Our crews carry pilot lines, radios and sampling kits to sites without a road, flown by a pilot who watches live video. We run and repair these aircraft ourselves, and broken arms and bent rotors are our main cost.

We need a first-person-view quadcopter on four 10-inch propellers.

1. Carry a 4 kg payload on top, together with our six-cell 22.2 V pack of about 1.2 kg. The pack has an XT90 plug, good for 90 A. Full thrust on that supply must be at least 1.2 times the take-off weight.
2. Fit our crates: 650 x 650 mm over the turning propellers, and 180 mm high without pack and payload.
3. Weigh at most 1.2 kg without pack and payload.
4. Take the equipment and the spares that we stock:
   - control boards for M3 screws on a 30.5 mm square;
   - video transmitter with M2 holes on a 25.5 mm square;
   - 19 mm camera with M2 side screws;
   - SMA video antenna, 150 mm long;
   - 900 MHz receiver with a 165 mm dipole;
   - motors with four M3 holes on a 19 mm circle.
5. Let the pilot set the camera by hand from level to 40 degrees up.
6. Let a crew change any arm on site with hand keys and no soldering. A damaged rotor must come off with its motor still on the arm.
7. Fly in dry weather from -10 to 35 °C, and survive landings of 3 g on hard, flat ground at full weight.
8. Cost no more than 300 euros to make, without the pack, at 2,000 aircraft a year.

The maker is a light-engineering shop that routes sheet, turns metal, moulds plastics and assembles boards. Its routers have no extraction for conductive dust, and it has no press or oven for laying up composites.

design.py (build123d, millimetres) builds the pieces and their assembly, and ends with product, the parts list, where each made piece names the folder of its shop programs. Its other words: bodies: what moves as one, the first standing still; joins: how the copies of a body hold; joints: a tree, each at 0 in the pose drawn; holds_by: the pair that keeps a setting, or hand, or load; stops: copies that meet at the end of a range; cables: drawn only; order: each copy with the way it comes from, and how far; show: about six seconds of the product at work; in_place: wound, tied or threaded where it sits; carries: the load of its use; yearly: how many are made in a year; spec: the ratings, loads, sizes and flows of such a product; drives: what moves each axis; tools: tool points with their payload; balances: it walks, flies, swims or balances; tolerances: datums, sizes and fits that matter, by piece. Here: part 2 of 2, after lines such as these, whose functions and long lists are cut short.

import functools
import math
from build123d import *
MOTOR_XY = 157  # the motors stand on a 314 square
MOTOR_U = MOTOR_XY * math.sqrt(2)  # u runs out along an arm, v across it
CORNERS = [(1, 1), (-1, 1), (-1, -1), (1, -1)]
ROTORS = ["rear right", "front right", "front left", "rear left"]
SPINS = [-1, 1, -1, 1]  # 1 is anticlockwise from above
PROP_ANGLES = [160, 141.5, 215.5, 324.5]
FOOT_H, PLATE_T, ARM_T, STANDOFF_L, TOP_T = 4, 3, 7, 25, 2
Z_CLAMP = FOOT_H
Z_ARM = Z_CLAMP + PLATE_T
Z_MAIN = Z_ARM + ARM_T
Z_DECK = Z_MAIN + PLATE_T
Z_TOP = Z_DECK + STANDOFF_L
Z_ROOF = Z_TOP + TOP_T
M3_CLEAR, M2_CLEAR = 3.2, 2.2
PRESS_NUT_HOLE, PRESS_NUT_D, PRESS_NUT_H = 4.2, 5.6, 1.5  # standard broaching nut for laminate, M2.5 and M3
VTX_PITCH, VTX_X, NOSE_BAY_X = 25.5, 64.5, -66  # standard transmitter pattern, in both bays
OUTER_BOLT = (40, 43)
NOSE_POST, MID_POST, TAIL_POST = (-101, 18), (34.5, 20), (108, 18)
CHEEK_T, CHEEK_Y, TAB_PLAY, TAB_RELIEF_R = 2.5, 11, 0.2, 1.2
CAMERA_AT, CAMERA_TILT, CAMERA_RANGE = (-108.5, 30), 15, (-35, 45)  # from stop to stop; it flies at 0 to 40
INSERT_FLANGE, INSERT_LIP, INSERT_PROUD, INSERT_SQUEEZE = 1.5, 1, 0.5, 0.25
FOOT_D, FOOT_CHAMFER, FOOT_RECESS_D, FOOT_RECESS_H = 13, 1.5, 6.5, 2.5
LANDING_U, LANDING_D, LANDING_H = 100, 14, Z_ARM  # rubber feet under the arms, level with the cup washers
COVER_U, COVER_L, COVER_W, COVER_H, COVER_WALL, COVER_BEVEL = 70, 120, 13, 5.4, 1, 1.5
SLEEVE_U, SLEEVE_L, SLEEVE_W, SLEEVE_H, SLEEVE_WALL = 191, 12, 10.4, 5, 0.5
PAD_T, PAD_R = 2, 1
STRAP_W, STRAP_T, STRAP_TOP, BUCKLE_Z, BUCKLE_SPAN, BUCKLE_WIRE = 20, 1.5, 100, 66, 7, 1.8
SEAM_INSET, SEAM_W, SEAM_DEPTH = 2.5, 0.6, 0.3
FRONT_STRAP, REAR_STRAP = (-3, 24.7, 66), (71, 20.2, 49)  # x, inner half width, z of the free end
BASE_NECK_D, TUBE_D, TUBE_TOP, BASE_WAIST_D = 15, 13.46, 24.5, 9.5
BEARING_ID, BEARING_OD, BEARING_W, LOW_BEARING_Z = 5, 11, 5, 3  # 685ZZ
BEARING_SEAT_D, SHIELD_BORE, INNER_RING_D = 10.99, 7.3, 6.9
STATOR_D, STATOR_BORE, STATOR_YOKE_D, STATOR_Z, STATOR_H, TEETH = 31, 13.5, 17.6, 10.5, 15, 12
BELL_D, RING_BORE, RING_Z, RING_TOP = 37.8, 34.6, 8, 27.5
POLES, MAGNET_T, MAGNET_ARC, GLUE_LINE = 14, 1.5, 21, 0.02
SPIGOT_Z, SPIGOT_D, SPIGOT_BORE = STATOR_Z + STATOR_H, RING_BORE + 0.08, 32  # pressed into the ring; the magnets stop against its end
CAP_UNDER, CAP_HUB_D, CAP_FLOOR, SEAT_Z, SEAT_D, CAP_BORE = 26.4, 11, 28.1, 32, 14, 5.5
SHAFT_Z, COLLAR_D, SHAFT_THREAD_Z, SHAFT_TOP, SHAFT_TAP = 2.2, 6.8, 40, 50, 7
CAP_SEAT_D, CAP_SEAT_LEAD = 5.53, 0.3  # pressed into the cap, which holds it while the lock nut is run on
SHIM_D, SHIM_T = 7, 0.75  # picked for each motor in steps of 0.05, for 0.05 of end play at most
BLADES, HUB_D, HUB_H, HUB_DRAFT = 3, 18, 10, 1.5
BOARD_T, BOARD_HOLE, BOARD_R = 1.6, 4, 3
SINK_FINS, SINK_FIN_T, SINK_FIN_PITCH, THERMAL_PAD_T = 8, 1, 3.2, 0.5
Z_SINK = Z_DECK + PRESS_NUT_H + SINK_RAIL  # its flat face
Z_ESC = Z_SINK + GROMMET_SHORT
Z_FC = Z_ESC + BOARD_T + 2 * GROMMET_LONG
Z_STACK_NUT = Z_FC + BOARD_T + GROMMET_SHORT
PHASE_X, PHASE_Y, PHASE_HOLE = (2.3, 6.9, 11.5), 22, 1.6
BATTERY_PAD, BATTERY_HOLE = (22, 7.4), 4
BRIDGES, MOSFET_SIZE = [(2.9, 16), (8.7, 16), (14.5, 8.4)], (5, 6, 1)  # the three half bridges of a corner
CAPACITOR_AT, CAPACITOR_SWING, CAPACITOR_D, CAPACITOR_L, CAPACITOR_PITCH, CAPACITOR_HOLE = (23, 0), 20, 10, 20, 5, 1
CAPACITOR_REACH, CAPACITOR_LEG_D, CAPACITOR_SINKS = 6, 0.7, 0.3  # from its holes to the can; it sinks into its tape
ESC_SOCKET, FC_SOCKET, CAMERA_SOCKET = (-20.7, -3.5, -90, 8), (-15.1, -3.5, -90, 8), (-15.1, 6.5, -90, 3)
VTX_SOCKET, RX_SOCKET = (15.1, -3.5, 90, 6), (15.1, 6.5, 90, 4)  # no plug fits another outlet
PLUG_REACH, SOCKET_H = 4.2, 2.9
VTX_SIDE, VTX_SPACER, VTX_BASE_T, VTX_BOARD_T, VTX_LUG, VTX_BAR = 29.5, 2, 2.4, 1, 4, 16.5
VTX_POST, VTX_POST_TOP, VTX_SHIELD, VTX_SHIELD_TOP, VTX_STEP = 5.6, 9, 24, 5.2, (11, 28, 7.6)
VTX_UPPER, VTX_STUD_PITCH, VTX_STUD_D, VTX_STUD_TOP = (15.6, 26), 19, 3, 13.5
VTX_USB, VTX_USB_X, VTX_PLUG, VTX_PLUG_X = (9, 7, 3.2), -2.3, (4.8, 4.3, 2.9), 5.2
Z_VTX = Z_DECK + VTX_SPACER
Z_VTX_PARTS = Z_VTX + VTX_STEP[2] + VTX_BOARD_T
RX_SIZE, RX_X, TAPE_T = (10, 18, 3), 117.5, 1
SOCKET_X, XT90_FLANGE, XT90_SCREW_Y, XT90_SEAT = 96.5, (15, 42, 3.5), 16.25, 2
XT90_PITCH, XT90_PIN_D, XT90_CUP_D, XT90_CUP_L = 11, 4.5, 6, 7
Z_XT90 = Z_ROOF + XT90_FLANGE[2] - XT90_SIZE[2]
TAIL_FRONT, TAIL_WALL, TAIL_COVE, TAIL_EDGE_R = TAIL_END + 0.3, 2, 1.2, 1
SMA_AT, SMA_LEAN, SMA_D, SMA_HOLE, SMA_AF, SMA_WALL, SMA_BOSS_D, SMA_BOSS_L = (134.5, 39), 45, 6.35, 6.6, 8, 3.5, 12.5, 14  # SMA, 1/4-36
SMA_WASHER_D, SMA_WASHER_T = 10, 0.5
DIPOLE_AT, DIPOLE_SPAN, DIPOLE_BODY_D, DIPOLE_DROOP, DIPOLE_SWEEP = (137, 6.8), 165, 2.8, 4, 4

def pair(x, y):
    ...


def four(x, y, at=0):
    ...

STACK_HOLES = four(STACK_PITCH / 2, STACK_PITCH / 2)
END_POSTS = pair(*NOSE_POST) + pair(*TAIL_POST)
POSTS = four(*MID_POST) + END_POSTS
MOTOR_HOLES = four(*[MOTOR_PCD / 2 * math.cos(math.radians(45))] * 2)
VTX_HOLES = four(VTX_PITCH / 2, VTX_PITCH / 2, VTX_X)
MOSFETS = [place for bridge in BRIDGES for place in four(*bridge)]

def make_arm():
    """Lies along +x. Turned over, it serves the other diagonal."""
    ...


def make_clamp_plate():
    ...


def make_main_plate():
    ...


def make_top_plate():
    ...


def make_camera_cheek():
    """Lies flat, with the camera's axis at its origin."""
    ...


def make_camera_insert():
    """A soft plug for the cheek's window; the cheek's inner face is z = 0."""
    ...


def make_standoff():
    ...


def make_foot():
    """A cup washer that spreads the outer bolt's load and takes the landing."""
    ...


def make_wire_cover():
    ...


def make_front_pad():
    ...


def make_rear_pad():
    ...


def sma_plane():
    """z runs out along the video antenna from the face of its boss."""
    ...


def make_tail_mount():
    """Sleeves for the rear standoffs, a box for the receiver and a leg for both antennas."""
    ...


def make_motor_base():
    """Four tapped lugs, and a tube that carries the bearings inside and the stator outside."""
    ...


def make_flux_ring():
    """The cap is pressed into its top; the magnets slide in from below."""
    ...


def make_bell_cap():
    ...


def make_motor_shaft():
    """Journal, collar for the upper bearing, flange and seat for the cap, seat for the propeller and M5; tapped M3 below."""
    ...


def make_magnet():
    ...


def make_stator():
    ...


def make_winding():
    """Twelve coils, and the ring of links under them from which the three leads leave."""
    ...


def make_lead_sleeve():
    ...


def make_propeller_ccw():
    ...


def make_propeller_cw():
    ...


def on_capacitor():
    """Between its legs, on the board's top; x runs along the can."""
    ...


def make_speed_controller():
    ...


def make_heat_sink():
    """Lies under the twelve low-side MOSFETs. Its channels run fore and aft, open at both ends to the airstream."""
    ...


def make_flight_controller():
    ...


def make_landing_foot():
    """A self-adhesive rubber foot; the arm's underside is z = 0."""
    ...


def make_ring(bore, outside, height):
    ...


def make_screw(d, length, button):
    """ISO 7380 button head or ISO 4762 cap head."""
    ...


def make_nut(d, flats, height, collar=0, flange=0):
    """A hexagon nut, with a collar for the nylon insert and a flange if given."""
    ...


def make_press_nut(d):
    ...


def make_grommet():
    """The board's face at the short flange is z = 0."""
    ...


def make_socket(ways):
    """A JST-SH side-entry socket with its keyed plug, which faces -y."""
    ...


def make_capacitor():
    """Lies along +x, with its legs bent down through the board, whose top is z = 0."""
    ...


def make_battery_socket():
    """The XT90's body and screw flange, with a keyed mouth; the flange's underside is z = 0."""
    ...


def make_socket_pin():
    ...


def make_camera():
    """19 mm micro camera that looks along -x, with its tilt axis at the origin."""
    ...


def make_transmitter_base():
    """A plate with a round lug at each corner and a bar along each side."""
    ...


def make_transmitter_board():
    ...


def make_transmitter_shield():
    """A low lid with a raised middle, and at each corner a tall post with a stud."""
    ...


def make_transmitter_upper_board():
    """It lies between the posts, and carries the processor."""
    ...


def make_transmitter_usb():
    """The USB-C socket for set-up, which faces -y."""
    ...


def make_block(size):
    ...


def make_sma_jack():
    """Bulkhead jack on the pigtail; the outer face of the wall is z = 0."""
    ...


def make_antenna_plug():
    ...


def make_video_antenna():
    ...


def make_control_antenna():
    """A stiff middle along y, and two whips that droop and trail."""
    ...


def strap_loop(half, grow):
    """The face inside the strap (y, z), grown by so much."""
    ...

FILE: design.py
def make_strap(half, end_z):
    """A loop under the top plate; the free end, with a stitched seam, comes back from the buckle, over the top and down the left side."""
    def free_end(inset):
        """The free end's outline (x, z), so far inside its edge."""
        with BuildSketch() as end:
            with Locations((0, end_z + 50)):
                SlotOverall(100 - 2 * inset, STRAP_W - 0.4 - 2 * inset, rotation=90)
        return end.sketch

    with BuildPart() as seam:
        with BuildSketch(Plane.XZ):
            add(free_end(SEAM_INSET - SEAM_W / 2))
            add(free_end(SEAM_INSET + SEAM_W / 2), mode=Mode.SUBTRACT)
        extrude(amount=50, both=True)
        with BuildSketch(Plane.YZ):
            add(strap_loop(half, 2 * STRAP_T - SEAM_DEPTH))
        extrude(amount=STRAP_W, both=True, mode=Mode.SUBTRACT)
    with BuildPart() as flap:
        with BuildSketch(Plane.YZ):
            add(strap_loop(half, 2 * STRAP_T))
            add(strap_loop(half, STRAP_T / 2), mode=Mode.SUBTRACT)
            with Locations((0, BUCKLE_Z + BUCKLE_SPAN / 2)):
                Rectangle(60, 60, align=(Align.MIN, Align.MAX), mode=Mode.SUBTRACT)
        extrude(amount=STRAP_W / 2, both=True)
        with BuildSketch(Plane.XZ):
            add(free_end(0))
        extrude(amount=50, both=True, mode=Mode.INTERSECT)
        add(seam.part, mode=Mode.SUBTRACT)
    with BuildPart() as strap:
        with BuildSketch(Plane.YZ):
            add(strap_loop(half, STRAP_T))
            add(strap_loop(half, 0), mode=Mode.SUBTRACT)
            with Locations((half + STRAP_T, BUCKLE_Z)):
                Rectangle(4 * STRAP_T, BUCKLE_SPAN, mode=Mode.SUBTRACT)
                with Locations(*pair(0, BUCKLE_SPAN / 2)):
                    Circle(BUCKLE_WIRE + 0.4)
        extrude(amount=STRAP_W / 2, both=True)
        add(flap.part)
        with BuildSketch(Plane.XZ.offset(-half - STRAP_T)):
            with Locations((0, BUCKLE_Z)):
                RectangleRounded(STRAP_W + 2 * BUCKLE_WIRE, BUCKLE_SPAN + BUCKLE_WIRE, BUCKLE_WIRE)
                Rectangle(STRAP_W - 0.4, BUCKLE_SPAN - BUCKLE_WIRE, mode=Mode.SUBTRACT)
        extrude(amount=BUCKLE_WIRE / 2, both=True)
    return strap.part


# ---------------------------------------------------------------- places
def arm_angle(k):
    return 45 + 90 * k


def on_arm(k, u, z):
    return Rot(0, 0, arm_angle(k)) * Pos(u, 0, z)


def on_motor(k, z=0):
    return on_arm(k, MOTOR_U, Z_MAIN + z)


def on_rotor(k, z=0):
    return Location((CORNERS[k][0] * MOTOR_XY, CORNERS[k][1] * MOTOR_XY, Z_MAIN + z), (0, 0, PROP_ANGLES[k]))


def on_board(socket, z):
    return Location((socket[0], socket[1], z + BOARD_T), (0, 0, socket[2]))


def beside_camera(side, y):
    """z points out from the camera's axis."""
    return Location((CAMERA_AT[0], side * y, CAMERA_AT[1]), (-90 * side, 0, 0))


OVER = Rot(180, 0, 0)
CAMERA = Location((CAMERA_AT[0], 0, CAMERA_AT[1]), (0, CAMERA_TILT, 0))
Z_RX = Z_ROOF - TAIL_WALL - TAPE_T
EACH = range(4)

if __name__ == "__main__":
    arm, standoff, foot, cover, cheek, insert = make_arm(), make_standoff(), make_foot(), make_wire_cover(), make_camera_cheek(), make_camera_insert()
    base, stator, winding, sleeve, landing_foot = make_motor_base(), make_stator(), make_winding(), make_lead_sleeve(), make_landing_foot()
    ring, cap, shaft, magnet = make_flux_ring(), make_bell_cap(), make_motor_shaft(), make_magnet()
    outer_ring, inner_ring = make_ring(SHIELD_BORE, BEARING_OD, BEARING_W), make_ring(BEARING_ID, INNER_RING_D, BEARING_W)
    shim, washer, spacer = make_ring(BEARING_ID + 0.1, SHIM_D, SHIM_T), make_ring(3.2, 7, 0.5), make_ring(M2_CLEAR, 4, VTX_SPACER)
    m3 = {length: make_screw(3, length, True) for length in (6, 8, 10, 12, 16, 20)}
    stack_screw, holder_screw, camera_screw, vtx_screw = make_screw(3, 35, False), make_screw(2.5, 6, True), make_screw(2, 8, False), make_screw(2, 16, False)
    prop_nut, stack_nut, vtx_nut = make_nut(5, 8, 5, 2.1, 11.8), make_nut(3, 5.5, 2.4, 1.6), make_nut(2, 4, 1.6)
    press_nut, holder_nut, grommet = make_press_nut(3), make_press_nut(2.5), make_grommet()
    cw, ccw, front_pad, rear_pad = make_propeller_cw(), make_propeller_ccw(), make_front_pad(), make_rear_pad()
    socket_8, pin, tape = make_socket(8), make_socket_pin(), make_block((*RX_SIZE[1::-1], TAPE_T))
    mosfet, thermal_pad = make_block(MOSFET_SIZE), make_block((*MOSFET_SIZE[:2], THERMAL_PAD_T))
    bearings, sma = (LOW_BEARING_Z, TUBE_TOP - BEARING_W), sma_plane().location
    both_ways = [Pos(0, 0, Z_ROOF), Pos(0, 0, Z_ROOF + PAD_T) * OVER]
    assembly = Compound(children=[
        Pos(0, 0, Z_MAIN) * make_main_plate(),  # Main plate-1
        Pos(0, 0, Z_CLAMP) * make_clamp_plate(),  # Clamp plate-1
        Pos(0, 0, Z_TOP) * make_top_plate(),  # Top plate-1
        *[(on_arm(k, 0, Z_MAIN) * OVER if k % 2 else on_arm(k, 0, Z_ARM)) * arm for k in EACH],  # Arm
        *[Pos(x, y, Z_DECK) * press_nut for x, y in STACK_HOLES + four(*OUTER_BOLT)],  # Press nut
        *[Pos(x, y, 0) * foot for x, y in four(*OUTER_BOLT)],  # Foot
        *[on_arm(k, LANDING_U, Z_ARM) * landing_foot for k in EACH],  # Landing foot
        *[Pos(x, y, FOOT_RECESS_H) * OVER * m3[16] for x, y in four(*OUTER_BOLT)],  # Arm bolt
        *[Pos(x, y, Z_CLAMP) * OVER * stack_screw for x, y in STACK_HOLES],  # Stack screw
        *[Pos(x, y, Z_DECK) * standoff for x, y in POSTS],  # Standoff
        *[Pos(x, y, Z_CLAMP) * OVER * m3[20] for x, y in four(*MID_POST)],  # Standoff bolt
        *[Pos(x, y, Z_MAIN) * OVER * m3[10] for x, y in END_POSTS],  # Standoff screw
        *[Pos(x, y, Z_ROOF) * m3[8] for x, y in POSTS],  # Top screw
        *[on_arm(k, COVER_U, Z_MAIN) * cover for k in EACH],  # Wire cover
        *[on_arm(k, SLEEVE_U, Z_MAIN) * sleeve for k in EACH],  # Lead sleeve
        *[on_motor(k) * base for k in EACH],  # Motor base
        *[on_motor(k, -ARM_T) * Pos(x, y) * OVER * m3[12] for k in EACH for x, y in MOTOR_HOLES],  # Motor screw
        *[on_motor(k) * stator for k in EACH],  # Stator
        *[on_motor(k) * winding for k in EACH],  # Winding
        *[on_motor(k, z) * outer_ring for k in EACH for z in bearings],  # Bearing outer ring
        *[on_rotor(k, z) * inner_ring for k in EACH for z in bearings],  # Bearing inner ring
        *[on_rotor(k) * ring for k in EACH],  # Flux ring
        *[on_rotor(k) * Rot(0, 0, 360 * (n + 0.5) / POLES - MAGNET_ARC / 2) * magnet for k in EACH for n in range(POLES)],  # Magnet
        *[on_rotor(k) * cap for k in EACH],  # Bell cap
        *[on_rotor(k) * shaft for k in EACH],  # Motor shaft
        *[on_rotor(k, SHAFT_Z) * shim for k in EACH],  # Shaft shim
        *[on_rotor(k, SHAFT_Z) * OVER * washer for k in EACH],  # Shaft washer
        *[on_rotor(k, SHAFT_Z - 0.5) * OVER * m3[6] for k in EACH],  # Shaft screw
        *[on_rotor(k, SEAT_Z) * cw for k in EACH if SPINS[k] < 0],  # Propeller CW
        *[on_rotor(k, SEAT_Z) * ccw for k in EACH if SPINS[k] > 0],  # Propeller CCW
        *[on_rotor(k, SEAT_Z + HUB_H) * prop_nut for k in EACH],  # Propeller nut
        Pos(0, 0, Z_ESC) * make_speed_controller(),  # Speed controller-1
        Pos(0, 0, Z_FC) * make_flight_controller(),  # Flight controller-1
        *[Pos(x, y) * way * grommet for way in (Pos(0, 0, Z_ESC), Pos(0, 0, Z_FC + BOARD_T) * OVER) for x, y in STACK_HOLES],  # Grommet
        *[Pos(x, y, Z_STACK_NUT) * stack_nut for x, y in STACK_HOLES],  # Stack nut
        *[on_board(s, z) * socket_8 for s, z in ((ESC_SOCKET, Z_ESC), (FC_SOCKET, Z_FC))],  # Harness socket
        on_board(VTX_SOCKET, Z_FC) * make_socket(6),  # Transmitter socket-1
        on_board(RX_SOCKET, Z_FC) * make_socket(4),  # Radio socket-1
        on_board(CAMERA_SOCKET, Z_FC) * make_socket(3),  # Camera socket-1
        on_capacitor() * make_capacitor(),  # Capacitor-1
        on_capacitor() * Pos(CAPACITOR_REACH + CAPACITOR_L / 2, 0, Z_DECK + TAPE_T - Z_ESC - BOARD_T) * tape,  # Foam tape-2
        *[Pos(x, y, Z_ESC) * mosfet for x, y in MOSFETS],  # MOSFET
        *[Pos(x, y, Z_ESC - MOSFET_SIZE[2]) * thermal_pad for x, y in MOSFETS],  # Thermal pad
        Pos(0, 0, Z_SINK) * make_heat_sink(),  # Heat sink-1
        Pos(VTX_X, 0, Z_VTX) * make_transmitter_base(),  # Transmitter base-1
        Pos(VTX_X, 0, Z_VTX) * make_transmitter_board(),  # Transmitter board-1
        Pos(VTX_X, 0, Z_VTX) * make_transmitter_shield(),  # Video transmitter-1
        Pos(VTX_X, 0, Z_VTX) * make_transmitter_upper_board(),  # Transmitter upper board-1
        Pos(VTX_X + VTX_USB_X, -VTX_UPPER[1] / 2 - 0.8, Z_VTX_PARTS) * make_transmitter_usb(),  # Transmitter USB port-1
        Pos(VTX_X + VTX_PLUG_X, (VTX_PLUG[1] - VTX_UPPER[1]) / 2, Z_VTX_PARTS + VTX_PLUG[2]) * make_block(VTX_PLUG),  # Transmitter spare port-1
        *[Pos(x, y, Z_DECK) * spacer for x, y in VTX_HOLES],  # Transmitter spacer
        *[Pos(x, y, Z_MAIN) * OVER * vtx_screw for x, y in VTX_HOLES],  # Transmitter screw
        *[Pos(x, y, Z_VTX + VTX_POST_TOP) * vtx_nut for x, y in VTX_HOLES],  # Transmitter nut
        *[beside_camera(-1, y) * cheek for y in (CHEEK_Y, -CHEEK_Y - CHEEK_T)],  # Camera cheek
        *[beside_camera(side, CHEEK_Y) * insert for side in (-1, 1)],  # Camera insert
        CAMERA * make_camera(),  # Camera-1
        *[beside_camera(side, CHEEK_Y + CHEEK_T + INSERT_PROUD) * camera_screw for side in (-1, 1)],  # Camera screw
        Pos(SOCKET_X, 0, Z_ROOF) * make_battery_socket(),  # Battery socket-1
        *[Pos(x, y, Z_XT90) * pin for x, y in pair(SOCKET_X, XT90_PITCH / 2)],  # Socket pin
        *[Pos(x, y, Z_TOP) * OVER * holder_nut for x, y in pair(SOCKET_X, XT90_SCREW_Y)],  # Holder nut
        *[Pos(x, y, Z_ROOF + XT90_SEAT) * holder_screw for x, y in pair(SOCKET_X, XT90_SCREW_Y)],  # Holder screw
        *[place * front_pad for place in both_ways],  # Front pad
        *[place * rear_pad for place in both_ways],  # Rear pad
        Pos(FRONT_STRAP[0], 0, 0) * make_strap(*FRONT_STRAP[1:]),  # Front strap-1
        Pos(REAR_STRAP[0], 0, 0) * make_strap(*REAR_STRAP[1:]),  # Rear strap-1
        Pos(0, 0, 0) * make_tail_mount(),  # Tail mount-1
        Location((RX_X, 0, Z_RX + TAPE_T), (0, 0, 90)) * tape,  # Foam tape-1
        Pos(RX_X, 0, Z_RX) * make_block(RX_SIZE),  # Receiver-1
        sma * make_sma_jack(),  # SMA jack-1
        sma * make_ring(SMA_HOLE, SMA_WASHER_D, SMA_WASHER_T),  # SMA washer-1
        sma * Pos(0, 0, SMA_WASHER_T) * make_nut(SMA_D, SMA_AF, 2),  # SMA nut-1
        sma * make_antenna_plug(),  # Antenna plug-1
        sma * make_video_antenna(),  # Video antenna-1
        Pos(DIPOLE_AT[0], 0, DIPOLE_AT[1]) * make_control_antenna(),  # Control antenna-1
    ])


# ---------------------------------------------------------------- product
def copies(name, first, last=None):
    return [f"{name}-{n}" for n in range(first, (last or first) + 1)]


def of_motor(k, name, count=1):
    return copies(name, k * count + 1, (k + 1) * count)


def propeller(k):
    return f"Propeller {'CCW' if SPINS[k] > 0 else 'CW'}-{k // 2 + 1}"


def made(folder, material, finish, **more):
    return {"folder": folder, "material": material, "finish": finish, **more}


def bought(name, finish, material, grams, **more):
    return {"bought": name, "finish": finish, "material": material, "grams": grams, **more}


def thread(male, d, pitch, start, end):
    return {"male": male, "d": d, "pitch": pitch, "from": start, "to": end}


def put(names, way, travel=30):
    return {"put": [names] if isinstance(names, str) else names, "from": way, "travel": travel}


def cable(d, colour, points, first, last, start_on="frame"):
    """Leaves along first, arrives along last, and between them follows its points, which may carry their own direction."""
    points = [tuple(p) for p in points]
    spots = [Vector(p[:3]) for p in points]
    ways = [Vector(p[3]) if len(p) > 3 else (b - spot).normalized() + (spot - a).normalized() for a, spot, b, p in zip(spots, spots[1:], spots[2:], points[1:])]
    ways = [Vector(first), *ways, Vector(last)]
    plain = lambda v: [round(c, 3) for c in v]
    return {"d": d, "finish": f"{WIRE_COLOURS[colour]} rubber", "through": [[start_on if n == 0 else "frame", plain(p), plain(w.normalized())] for n, (p, w) in enumerate(zip(spots, ways))]}


def motor_lead(k, n):
    """Lead n, counted from the waist, from the winding through sleeve and cover to its pad."""
    (i, j), v, root = CORNERS[k], (1 - n) * LEAD_PITCH, math.sqrt(0.5)
    at = lambda u, z: (i * (u - v) * root, j * (u + v) * root, z, (-i, -j, 0))
    lying, pad_z = Z_MAIN + COVER_H / 2, Z_ESC + BOARD_T + LEAD_D / 2
    bends = [[(22, 36), (9, 31.5)], [(24, 33.2), (13, 29.6)], [(27, 30.6), (17.5, 27.8)]][n]
    points = [at(MOTOR_U - 11.5, Z_MAIN + 6.2)[:3], at(SLEEVE_U + SLEEVE_L - 2, lying - 0.1), at(COVER_U + COVER_L, lying), at(COVER_U + 2, lying), at(COVER_U - 11, Z_DECK + 3.6),
              (i * bends[0][0], j * bends[0][1], Z_DECK + 4.4), (i * bends[1][0], j * bends[1][1], pad_z - 1.6), (i * PHASE_X[n], j * PHASE_Y, pad_z)]
    return cable(LEAD_D, "black", points, (-i, -j, -0.9), (-i * (0.6 + 0.15 * n), -j, 0.1))


def plug_end(socket, z, way=0):
    """Where a wire leaves a plug, so far to the side of its middle."""
    return tuple((on_board(socket, z) * Pos(way, -PLUG_REACH, SOCKET_H / 2)).position)


def harness_wire(n, colour):
    low, high = plug_end(ESC_SOCKET, Z_ESC, n - 3.5), plug_end(FC_SOCKET, Z_FC, n - 3.5)
    y, bend = low[1], (high[2] - low[2]) / 2 + 0.6
    points = [low, (-39, y, low[2] - 0.6, (-1, 0, 0)), (-39 - bend, y, low[2] - 0.6 + bend, (0, 0, 1)), (-39, y, high[2] + 0.6, (1, 0, 0)), high]
    return cable(WIRE_D, colour, points, (-1, 0, 0), (1, 0, 0))


def loom(colours, points, first, last, start_on="frame"):
    """Wires side by side, at the pitch of their plug."""
    middle, spots = (len(colours) - 1) / 2, [Vector(p) for p in points]
    across = [Vector(0, 1, 0), *[Vector(a.Y - b.Y, b.X - a.X).normalized() for a, b in zip(spots, spots[2:])], Vector(0, 1, 0)]
    return [cable(WIRE_D, colour, [p + side * (n - middle) for p, side in zip(spots, across)], first, last, start_on) for n, colour in enumerate(colours)]


def battery_lead(side, colour):
    """From its solder cup in an arch over the transmitter. The arch is slack: the top plate lifts over 30 mm, and then swings aside. Its braided sleeve isn't drawn."""
    cup, pad = (SOCKET_X - XT90_CUP_D / 2, side * XT90_PITCH / 2, Z_XT90 - 4), (BATTERY_PAD[0], side * BATTERY_PAD[1], Z_ESC + BOARD_T + BATTERY_LEAD_D / 2)
    arch = [(87, 5.3, 26.4), (81, 4.2, 32.5), (71, 3.5, 37.1, (-1, 0, 0)), (54, 4.5, 37.1, (-1, side * 0.15, 0)), (42, 6.6, 33 + side), (31, BATTERY_PAD[1], 29.3 + 1.4 * side)]
    return cable(BATTERY_LEAD_D, colour, [cup, *[(x, side * y, *rest) for x, y, *rest in arch], pad], (-1, 0, 0), (-1, 0, -0.15 * (1 + side)))


LEAD_D, LEAD_PITCH, WIRE_D, BATTERY_LEAD_D = 2.8, 2.9, 0.9, 5.5
WIRE_COLOURS = {"black": "black", "red": "#b5161c", "white": "#d8d4cc", "yellow": "#c9a552"}
CARBON, BLACK, ANODISED = "#2b2b2d plastic", "#1d1d1f plastic", "#1a1a1c anodised"
ABOVE, BELOW = [0, 0, 1], [0, 0, -1]
SMA_WAY = list(sma_plane().z_dir)
STRAP, WOUND_STATOR = "hook-and-loop battery strap 20 x {} with buckle", "wound stator 3115, 12 slots, 900 KV, 25 V 60 A"
XT90, ANTENNA, PIGTAIL = "XT90E-M panel battery connector with 10 AWG leads in braided sleeves, 90 A", "5.8 GHz circular antenna, 150 mm, SMA", "SMA bulkhead pigtail"
TRANSMITTER = "5.8 GHz video transmitter with heat sink, 9 V 8 W"
TRANSMITTER_PARTS = [f"{name}-1" for name in ("Video transmitter", "Transmitter base", "Transmitter board", "Transmitter upper board", "Transmitter USB port", "Transmitter spare port")]
SMA_PITCH = round(25.4 / 36, 3)
LOW_SIDES, THERMAL_PADS = copies("MOSFET", 1, len(MOSFETS)), copies("Thermal pad", 1, len(MOSFETS))
FC_SOCKETS = ["Harness socket-2", "Camera socket-1", "Transmitter socket-1", "Radio socket-1"]

THREAD_LOCKED = [
    (copies("Shaft screw", 1, 4), copies("Motor shaft", 1, 4)),
    (copies("Motor screw", 1, 16), [base for base in copies("Motor base", 1, 4) for _ in MOTOR_HOLES]),
    (copies("Stack screw", 1, 4) + copies("Arm bolt", 1, 4), copies("Press nut", 1, 8)),
    (copies("Standoff bolt", 1, 4) + copies("Standoff screw", 1, 4), copies("Standoff", 1, 8)),
    (copies("Top screw", 1, 8), copies("Standoff", 1, 8)),
    (copies("Holder screw", 1, 2), copies("Holder nut", 1, 2)),
    (copies("Transmitter screw", 1, 4), copies("Transmitter nut", 1, 4)),
]


def motor_steps(k):
    one = lambda name: of_motor(k, name)
    outer, inner = of_motor(k, "Bearing outer ring", 2), of_motor(k, "Bearing inner ring", 2)
    return [
        # The finished bell is balanced on its journal to G6.3, 0.2 g mm, with epoxy putty under the magnets. The putty isn't drawn
        {"group": f"bell {k}", "steps": [{"put": one("Bell cap")}, put(one("Motor shaft"), BELOW), put(one("Flux ring"), BELOW), put(of_motor(k, "Magnet", POLES), BELOW)]},
        {"group": f"motor {k}", "steps": [
            {"put": one("Motor base")}, put([outer[0], inner[0]], BELOW), put([outer[1], inner[1]], ABOVE), put(one("Stator") + one("Winding"), ABOVE), put(f"@bell {k}", ABOVE, 40),
            put(one("Shaft shim"), BELOW), put(one("Shaft washer"), BELOW), put(one("Shaft screw"), BELOW)]},
        put(f"@motor {k}", ABOVE),
    ]


product = {
    "name": "10-inch FPV quadcopter",
    "yearly": 2000,
    "pieces": {
        "Main plate": made("main_plate", "phenolic laminate", CARBON),
        "Clamp plate": made("clamp_plate", "phenolic laminate", CARBON),
        "Top plate": made("top_plate", "phenolic laminate", CARBON),
        "Arm": made("arm", "phenolic laminate", CARBON),
        "Camera cheek": made("camera_cheek", "phenolic laminate", CARBON),
        "Standoff": made("standoff", "aluminium 6061-T6", ANODISED),
        "Foot": made("foot", "aluminium 6061-T6", ANODISED),
        "Wire cover": made("wire_cover", "PVC", BLACK),
        "Camera insert": made("camera_insert", "TPU", "#3cc3cc plastic"),
        "Tail mount": made("tail_mount", "TPU", BLACK),
        "Front pad": made("front_pad", "rubber", "black rubber"),
        "Rear pad": made("rear_pad", "rubber", "black rubber"),
        "Motor base": made("motor_base", "aluminium 6061-T6", ANODISED),
        "Bell cap": made("bell_cap", "aluminium 7075-T6", ANODISED),
        "Flux ring": made("flux_ring", "mild steel S235", "#1d1d1f paint"),
        "Motor shaft": made("motor_shaft", "stainless steel 420", "stainless steel",
                            threads=[thread(True, 5, 0.8, [0, 0, SHAFT_TOP], [0, 0, SHAFT_THREAD_Z]), thread(False, 3, 0.5, [0, 0, SHAFT_Z], [0, 0, SHAFT_Z + SHAFT_TAP])]),
        "Propeller CW": made("propeller_cw", "PA6-GF30", "#28282a plastic"),
        "Propeller CCW": made("propeller_ccw", "PA6-GF30", "#28282a plastic"),
        "Speed controller": made("speed_controller", "FR4", "black plastic"),
        "Flight controller": made("flight_controller", "FR4", "black plastic"),
        "Heat sink": made("heat_sink", "aluminium 6063-T6", ANODISED),
        "Stator": bought(WOUND_STATOR, "#3a4a3c paint", "electrical steel", 33),
        "Winding": bought(WOUND_STATOR, "#33261f paint", "copper", 26),
        "Lead sleeve": bought("heat-shrink sleeve 12 mm", BLACK, "PVC", 0.2),
        "Landing foot": bought("self-adhesive rubber foot 14 x 7", "black rubber", "rubber", 1.1),
        "Magnet": bought("N52SH arc magnet 15 x 6 x 1.5", "nickel", "neodymium", 1),
        "Bearing outer ring": {"bought": "BEARING 685"},
        "Bearing inner ring": {"bought": "BEARING 685"},
        "Shaft shim": bought("brass shim ring 5 x 7 x 0.75", "brass", "brass", 0.1),
        "Shaft washer": {"bought": "ISO7089 M3", "finish": "brass"},
        "Shaft screw": {"bought": "ISO7380 M3x6"},
        "Propeller nut": bought("flanged lock nut M5, DIN 6926", "blackened steel", "steel", 1.8, threads=[thread(False, 5, 0.8, [0, 0, 0], [0, 0, 7.1])]),
        "Motor screw": {"bought": "ISO7380 M3x12"},
        "Press nut": bought("knurled broaching nut M3", "zinc steel", "steel", 0.3, threads=[thread(False, 3, 0.5, [0, 0, -PRESS_NUT_H], [0, 0, PRESS_NUT_H])]),
        "Arm bolt": {"bought": "ISO7380 M3x16"},
        "Stack screw": bought("socket cap screw M3 x 35, threaded to the head", "blackened steel", "steel", 2, threads=[thread(True, 3, 0.5, [0, 0, 0], [0, 0, -35])]),
        "Stack nut": {"bought": "ISO10511 M3"},
        "Standoff bolt": {"bought": "ISO7380 M3x20"},
        "Standoff screw": {"bought": "ISO7380 M3x10"},
        "Top screw": {"bought": "ISO7380 M3x8", "finish": "nickel"},
        "Holder nut": bought("knurled broaching nut M2.5", "zinc steel", "steel", 0.3, threads=[thread(False, 2.5, 0.45, [0, 0, -PRESS_NUT_H], [0, 0, PRESS_NUT_H])]),
        "Holder screw": {"bought": "ISO7380 M2.5x6", "finish": "nickel"},
        "Camera screw": bought("socket cap screw M2 x 8 with nylon locking patch", "blackened steel", "steel", 0.3, threads=[thread(True, 2, 0.4, [0, 0, 0], [0, 0, -8])]),
        "Transmitter screw": {"bought": "ISO4762 M2x16"},
        "Transmitter nut": {"bought": "ISO4032 M2"},
        "Transmitter spacer": bought("aluminium spacer 2.2 x 4 x 2", ANODISED, "aluminium", 0.05),
        "Grommet": bought("silicone stack grommet M3 for a 4 mm hole", "black rubber", "silicone", 0.15),
        "Harness socket": bought("JST-SH socket with plug, 8 ways, 1 A", "white plastic", "PA6", 0.3),
        "Transmitter socket": bought("JST-SH socket with plug, 6 ways, 1 A", "white plastic", "PA6", 0.3),
        "Radio socket": bought("JST-SH socket with plug, 4 ways, 1 A", "white plastic", "PA6", 0.2),
        "Camera socket": bought("JST-SH socket with plug, 3 ways, 1 A", "white plastic", "PA6", 0.2),
        "Capacitor": bought("low-ESR electrolytic capacitor 1000 uF 35 V, 10 x 20", BLACK, "aluminium", 2.6),
        "MOSFET": bought("MOSFET FDMS8350LET40, 5 x 6, 40 V, 0.85 milliohm", BLACK, "copper", 0.1),
        "Thermal pad": bought("self-adhesive thermal pad 5 x 6 x 0.5, 3 W/mK", "grey rubber", "silicone", 0.04),
        "Battery socket": bought(XT90, BLACK, "PA6", 4.5),
        "Socket pin": bought(XT90, "gold", "brass", 2.8),
        "Camera": bought("FPV micro camera 19 mm, 1200 lines, 5 V 0.6 W", BLACK, "ABS", 8, threads=[thread(False, 2, 0.4, [0, s * 9.5, 0], [0, s * 5, 0]) for s in (1, -1)]),
        "Video transmitter": bought(TRANSMITTER, "aluminium", "aluminium", 6.5),
        "Transmitter base": bought(TRANSMITTER, "aluminium", "aluminium", 5),
        "Transmitter board": bought(TRANSMITTER, "#4b4a38 plastic", "FR4", 2.2),
        "Transmitter upper board": bought(TRANSMITTER, BLACK, "FR4", 1.5),
        "Transmitter USB port": bought(TRANSMITTER, "blackened steel", "steel", 0.6),
        "Transmitter spare port": bought(TRANSMITTER, "white plastic", "PA6", 0.2),
        "Receiver": bought("900 MHz receiver in a sleeve, 5 V 0.5 W", BLACK, "FR4", 1.5),
        "Foam tape": bought("double-sided foam tape 1 mm", "dark grey plastic", "foam", 0.1),
        "SMA jack": bought(PIGTAIL, "gold", "brass", 3, threads=[thread(True, SMA_D, SMA_PITCH, [0, 0, -SMA_WALL], [0, 0, 12 - SMA_WALL])]),
        "SMA washer": bought("SMA toothed lock washer 1/4 inch", "gold", "brass", 0.2),
        "SMA nut": bought("SMA nut 1/4-36", "gold", "brass", 0.4, threads=[thread(False, SMA_D, SMA_PITCH, [0, 0, 0], [0, 0, 2])]),
        "Antenna plug": bought(ANTENNA, "gold", "brass", 3, threads=[thread(False, SMA_D, SMA_PITCH, [0, 0, 5], [0, 0, 12 - SMA_WALL])]),
        "Video antenna": bought(ANTENNA, BLACK, "ABS", 9),
        "Control antenna": bought("900 MHz T dipole", BLACK, "TPE", 3),
        "Front strap": bought(STRAP.format(320), BLACK, "fabric", 8),
        "Rear strap": bought(STRAP.format(330), BLACK, "fabric", 8),
    },
    "bodies": {
        "frame": ["Main plate-1"],
        **{f"{ROTORS[k]} rotor": [propeller(k), *of_motor(k, "Magnet", POLES), *of_motor(k, "Bearing inner ring", 2),
                                  *[f"{name}-{k + 1}" for name in ("Motor shaft", "Bell cap", "Flux ring", "Shaft shim", "Shaft washer", "Shaft screw", "Propeller nut")]] for k in EACH},
        "camera": ["Camera-1", *copies("Camera screw", 1, 2)],
    },

    "joins": [
        *[[nut, "Main plate-1", "press"] for nut in copies("Press nut", 1, 8)],
        *[[nut, "Top plate-1", "press"] for nut in copies("Holder nut", 1, 2)],
        # The cap goes into the flux ring with retaining compound on its spigot
        *[[f"{a}-{k + 1}", f"{b}-{k + 1}", how] for k in EACH for a, b, how in (
            ("Stator", "Motor base", "glue"), ("Bell cap", "Flux ring", "press"), ("Motor shaft", "Bell cap", "press"), ("Wire cover", "Arm", "glue"), ("Landing foot", "Arm", "glue"))],
        *[[screw, nut, "glue"] for screws, nuts in THREAD_LOCKED for screw, nut in zip(screws, nuts)],
        *[[magnet, f"Flux ring-{k + 1}", "glue"] for k in EACH for magnet in of_motor(k, "Magnet", POLES)],
        # A light press, with retaining compound against the heat
        *[[ring, f"Motor base-{k + 1}", "press"] for k in EACH for ring in of_motor(k, "Bearing outer ring", 2)],
        *[[pad, "Top plate-1", "glue"] for pad in copies("Front pad", 1, 2) + copies("Rear pad", 1, 2)],
        *[[part, "Speed controller-1", "solder"] for part in ("Harness socket-1", "Capacitor-1", *LOW_SIDES)],
        *[[pad, "Heat sink-1", "glue"] for pad in THERMAL_PADS],
        *[[socket, "Flight controller-1", "solder"] for socket in FC_SOCKETS],
        ["Foam tape-1", "Tail mount-1", "glue"],
        ["Receiver-1", "Foam tape-1", "glue"],
        ["Foam tape-2", "Main plate-1", "glue"],
        ["Capacitor-1", "Foam tape-2", "glue"],
        ["Control antenna-1", "Tail mount-1", "snap"],
        # The straps are looped round the plate and closed by hook and loop
        ["Front strap-1", "Top plate-1", "tie"],
        ["Rear strap-1", "Top plate-1", "tie"],
    ],
    "joints": [
        *[{"name": ROTORS[k], "type": "hinge", "on": "frame", "moves": f"{ROTORS[k]} rotor", "at": list(on_rotor(k, STATOR_Z + STATOR_H / 2).position), "axis": [0, 0, SPINS[k]]} for k in EACH],
        {"name": "camera tilt", "type": "hinge", "on": "frame", "moves": "camera", "at": list(CAMERA.position), "axis": [0, 1, 0], "range": [a - CAMERA_TILT for a in CAMERA_RANGE],
         "holds_by": ["Camera insert-1", "Camera-1"]},
    ],
    "stops": [{"joint": "camera tilt", "at": a - CAMERA_TILT, "between": ["Camera-1", plate]} for a, plate in zip(CAMERA_RANGE, ("Top plate-1", "Main plate-1"))],
    # Direct drives of 900 rpm/V, 0.0106 N m/A: 40 A rated, 60 A peak, 14,000 rpm under load.
    # Each propeller then pulls 33 N for 0.56 N m. Hovering with pack and payload, 6.2 kg, asks 15 N, 0.26 N m and 24 A.
    "drives": [{"joint": ROTORS[k], "by": [f"Stator-{k + 1}", f"Flux ring-{k + 1}"], "rated": 0.42, "peak": 0.64, "speed": 84000, "brake": False} for k in EACH],
    "tools": [{"on": "Top plate-1", "at": [0, 0, Z_ROOF], "payload_kg": 4}],
    "balances": True,
    # Rails
    #   VBAT 22.2 V (25.2 full): six-cell pack, XT90, two 10 AWG leads, speed controller. That hover takes 56 A.
    #     From the shunts' signal the flight controller holds the pack's current to the plug's 90 A. All four rotors then pull 82 N together;
    #     a motor reaches its peak only while it speeds up or the others slow down.
    #     A can of 1000 uF and twelve ceramics take the bridges' ripple, and a 26 V suppressor on each board the surge of braking.
    #   9 V and 5 V, 1 A each: 36 V step-down converters on the flight controller, fed through the harness.
    #   3.3 V: one regulator on each board, for its processors and sensors.
    # Loads and inputs
    #   Each motor, 60 A peak: its own bridge of six MOSFETs, three 16 AWG leads. The bridge also brakes it, and back-EMF stands for an encoder.
    #     The bridges lose 11 W in that hover and 25 W at the rated 40 A. At 15 m/s the heat sink, the board and the leads shed about 0.55 W/K.
    #   Harness, 8 wires: VBAT, ground, current signal, telemetry, four motor commands.
    #   Camera: 5 V, ground, video. Transmitter: 9 V and ground twice, video, control. Receiver: 5 V, ground, serial in and out.
    #   Gyro, accelerometer, barometer, on-screen display and a buzzer's output sit on the flight controller.
    # Stop: the radio's arming switch, or a lost signal, shuts all four bridges; unplugging the pack isolates. Such aircraft have no fuse.
    "cables": [
        *[motor_lead(k, n) for k in EACH for n in range(3)],
        battery_lead(-1, "red"),
        battery_lead(1, "black"),
        *[harness_wire(n, colour) for n, colour in enumerate(["black", "red", "white", "red", "white", "red", "white", "red"])],
        # The camera's wires bow sideways, with slack for its whole tilt.
        *loom(["black"] * 3, [(CAMERA * Pos(13, 4, 0)).position, (-88, 2.5, 25.5), (-79, -6, 29.5), (-70, -10, 31.5), (-61, -6, 30), (-52, 3.5, 27), (-42, 6.5, 26.5), plug_end(CAMERA_SOCKET, Z_FC)], (1, 0, -0.27), (1, 0, 0), "camera"),
        *loom(["red", "red", "black", "black", "yellow", "yellow"], [plug_end(VTX_SOCKET, Z_FC), (28, -1, 32.6), (40, 0, 29.8), (50, 0, 25.7), (VTX_X - VTX_STEP[0] / 2, 0, Z_VTX + VTX_STEP[2] - 1.2)], (1, 0, 0), (1, 0, 0)),
        *loom(["red", "black", "black", "black"], [plug_end(RX_SOCKET, Z_FC), (28, 9, 35.4), (41, 13.5, 38), (60, 14.5, 37), (85, 13.6, 36), (102, 12.5, 36.5), (RX_X - RX_SIZE[0] / 2, 6.5, Z_RX - RX_SIZE[2] / 2)], (1, 0, 0), (1, -0.4, 0)),
        cable(1.8, "black", [(VTX_X + VTX_SHIELD / 2, 0, Z_VTX + VTX_SHIELD_TOP - 0.8), (96, 0, 21.5), (106, 0, 21), (116, 0, 23.4), sma_plane().offset(-SMA_WALL - 9).origin], (1, 0, 0), SMA_WAY),
        cable(1.2, "black", [(DIPOLE_AT[0] - DIPOLE_BODY_D / 2, 0, DIPOLE_AT[1]), (132, 0, 8.4, (-1, 0, 0.2)), (123, -2, 16), (119, -2.8, 24.5, (0, 0, 1)), (119, -3.2, 31), (RX_X, -5, Z_RX - RX_SIZE[2])], (-1, 0, 0), ABOVE),
    ],
    "order": [
        {"put": ["Main plate-1"]},
        put(copies("Press nut", 1, 8), ABOVE),
        *[put(arm, BELOW) for arm in copies("Arm", 1, 4)],
        put("Clamp plate-1", BELOW),
        put(copies("Foot", 1, 4), BELOW),
        put(copies("Arm bolt", 1, 4), BELOW),
        put(copies("Stack screw", 1, 4), BELOW, 45),
        put(copies("Landing foot", 1, 4), BELOW),
        put(copies("Standoff", 1, 8), ABOVE),
        put(copies("Standoff bolt", 1, 4) + copies("Standoff screw", 1, 4), BELOW),
        *[step for k in EACH for step in motor_steps(k)],
        put(copies("Motor screw", 1, 16), BELOW),
        put(copies("Lead sleeve", 1, 4), ABOVE),  # they come shrunk on the motors' leads
        put("Heat sink-1", ABOVE),
        put([*THERMAL_PADS, "Foam tape-2"], ABOVE),
        {"group": "speed controller", "steps": [{"put": ["Speed controller-1"]}, put(LOW_SIDES, BELOW), put(["Harness socket-1", "Capacitor-1"], ABOVE), put(copies("Grommet", 1, 4), ABOVE)]},
        put("@speed controller", ABOVE),
        put(copies("Wire cover", 1, 4), ABOVE),  # taped down over the leads, once these are soldered
        {"group": "flight controller", "steps": [{"put": ["Flight controller-1"]}, put(FC_SOCKETS, ABOVE), put(copies("Grommet", 5, 8), ABOVE)]},
        put("@flight controller", ABOVE),
        put(copies("Stack nut", 1, 4), ABOVE),
        put(copies("Transmitter screw", 1, 4), BELOW),
        put(copies("Transmitter spacer", 1, 4), ABOVE),
        put(TRANSMITTER_PARTS, ABOVE),
        put(copies("Transmitter nut", 1, 4), ABOVE),
        {"group": "camera cage", "steps": [{"put": ["Camera-1"]}, *[put(f"{name}-{n}", [0, side, 0]) for name in ("Camera insert", "Camera cheek", "Camera screw") for n, side in ((1, -1), (2, 1))]]},
        put("@camera cage", ABOVE),
        {"group": "tail", "steps": [{"put": ["Tail mount-1"]}, put("SMA jack-1", [-c for c in SMA_WAY], 45), put("SMA washer-1", SMA_WAY), put("SMA nut-1", SMA_WAY),
                                    put("Foam tape-1", [-1, 0, 0]), put("Receiver-1", [-1, 0, 0]), put("Control antenna-1", BELOW)]},
        put("@tail", ABOVE, 45),
        {"group": "top", "steps": [{"put": ["Top plate-1"]}, put(copies("Holder nut", 1, 2), BELOW), put(["Battery socket-1", *copies("Socket pin", 1, 2)], ABOVE),
                                   put(copies("Holder screw", 1, 2), ABOVE), put(copies("Front pad", 1, 2) + copies("Rear pad", 1, 2), ABOVE)]},
        put("@top", ABOVE),  # it lies beside the frame while the socket's leads are soldered to their pads
        put(copies("Top screw", 1, 8), ABOVE),
        {"put": ["Front strap-1", "Rear strap-1"], "in_place": "threaded"},
        put(["Antenna plug-1", "Video antenna-1"], SMA_WAY),
        put([propeller(k) for k in EACH], ABOVE),
        put(copies("Propeller nut", 1, 4), ABOVE),
    ],
    "show": [
        {"move": {"camera tilt": 20}, "seconds": 1},
        {"move": {name: 360 for name in ROTORS}, "seconds": 1.2},
        {"move": {name: 3240 for name in ROTORS}, "seconds": 3, "steady": True},
        {"move": {"camera tilt": 0, **{name: 3600 for name in ROTORS}}, "seconds": 1},
    ],
    # The bell's two press fits
    "tolerances": {
        "Flux ring": {"features": [{"at": [RING_BORE / 2, 0, SPIGOT_Z], "size": "H7"}]},
        "Bell cap": {"features": [{"at": [SPIGOT_D / 2, 0, (SPIGOT_Z + RING_TOP) / 2], "size": "h7"}, {"at": [CAP_BORE / 2, 0, CAP_FLOOR], "size": "H7"}]},
        "Motor shaft": {"features": [{"at": [CAP_SEAT_D / 2, 0, CAP_FLOOR], "size": [0, 0.005]}]},
    },
    "carries": [{"on": ["Top plate-1"], "newtons": 52}],
    "spec": {"grams": 1000, "volts": 22.2, "mates": [["Main plate-1", "holes 30.5"], ["Arm-1", "PCD 19"]],
             "loads": [{"on": "Motor shaft-1", "newtons": 33, "way": ABOVE}]},  # full thrust; the other three arms bear the same
}
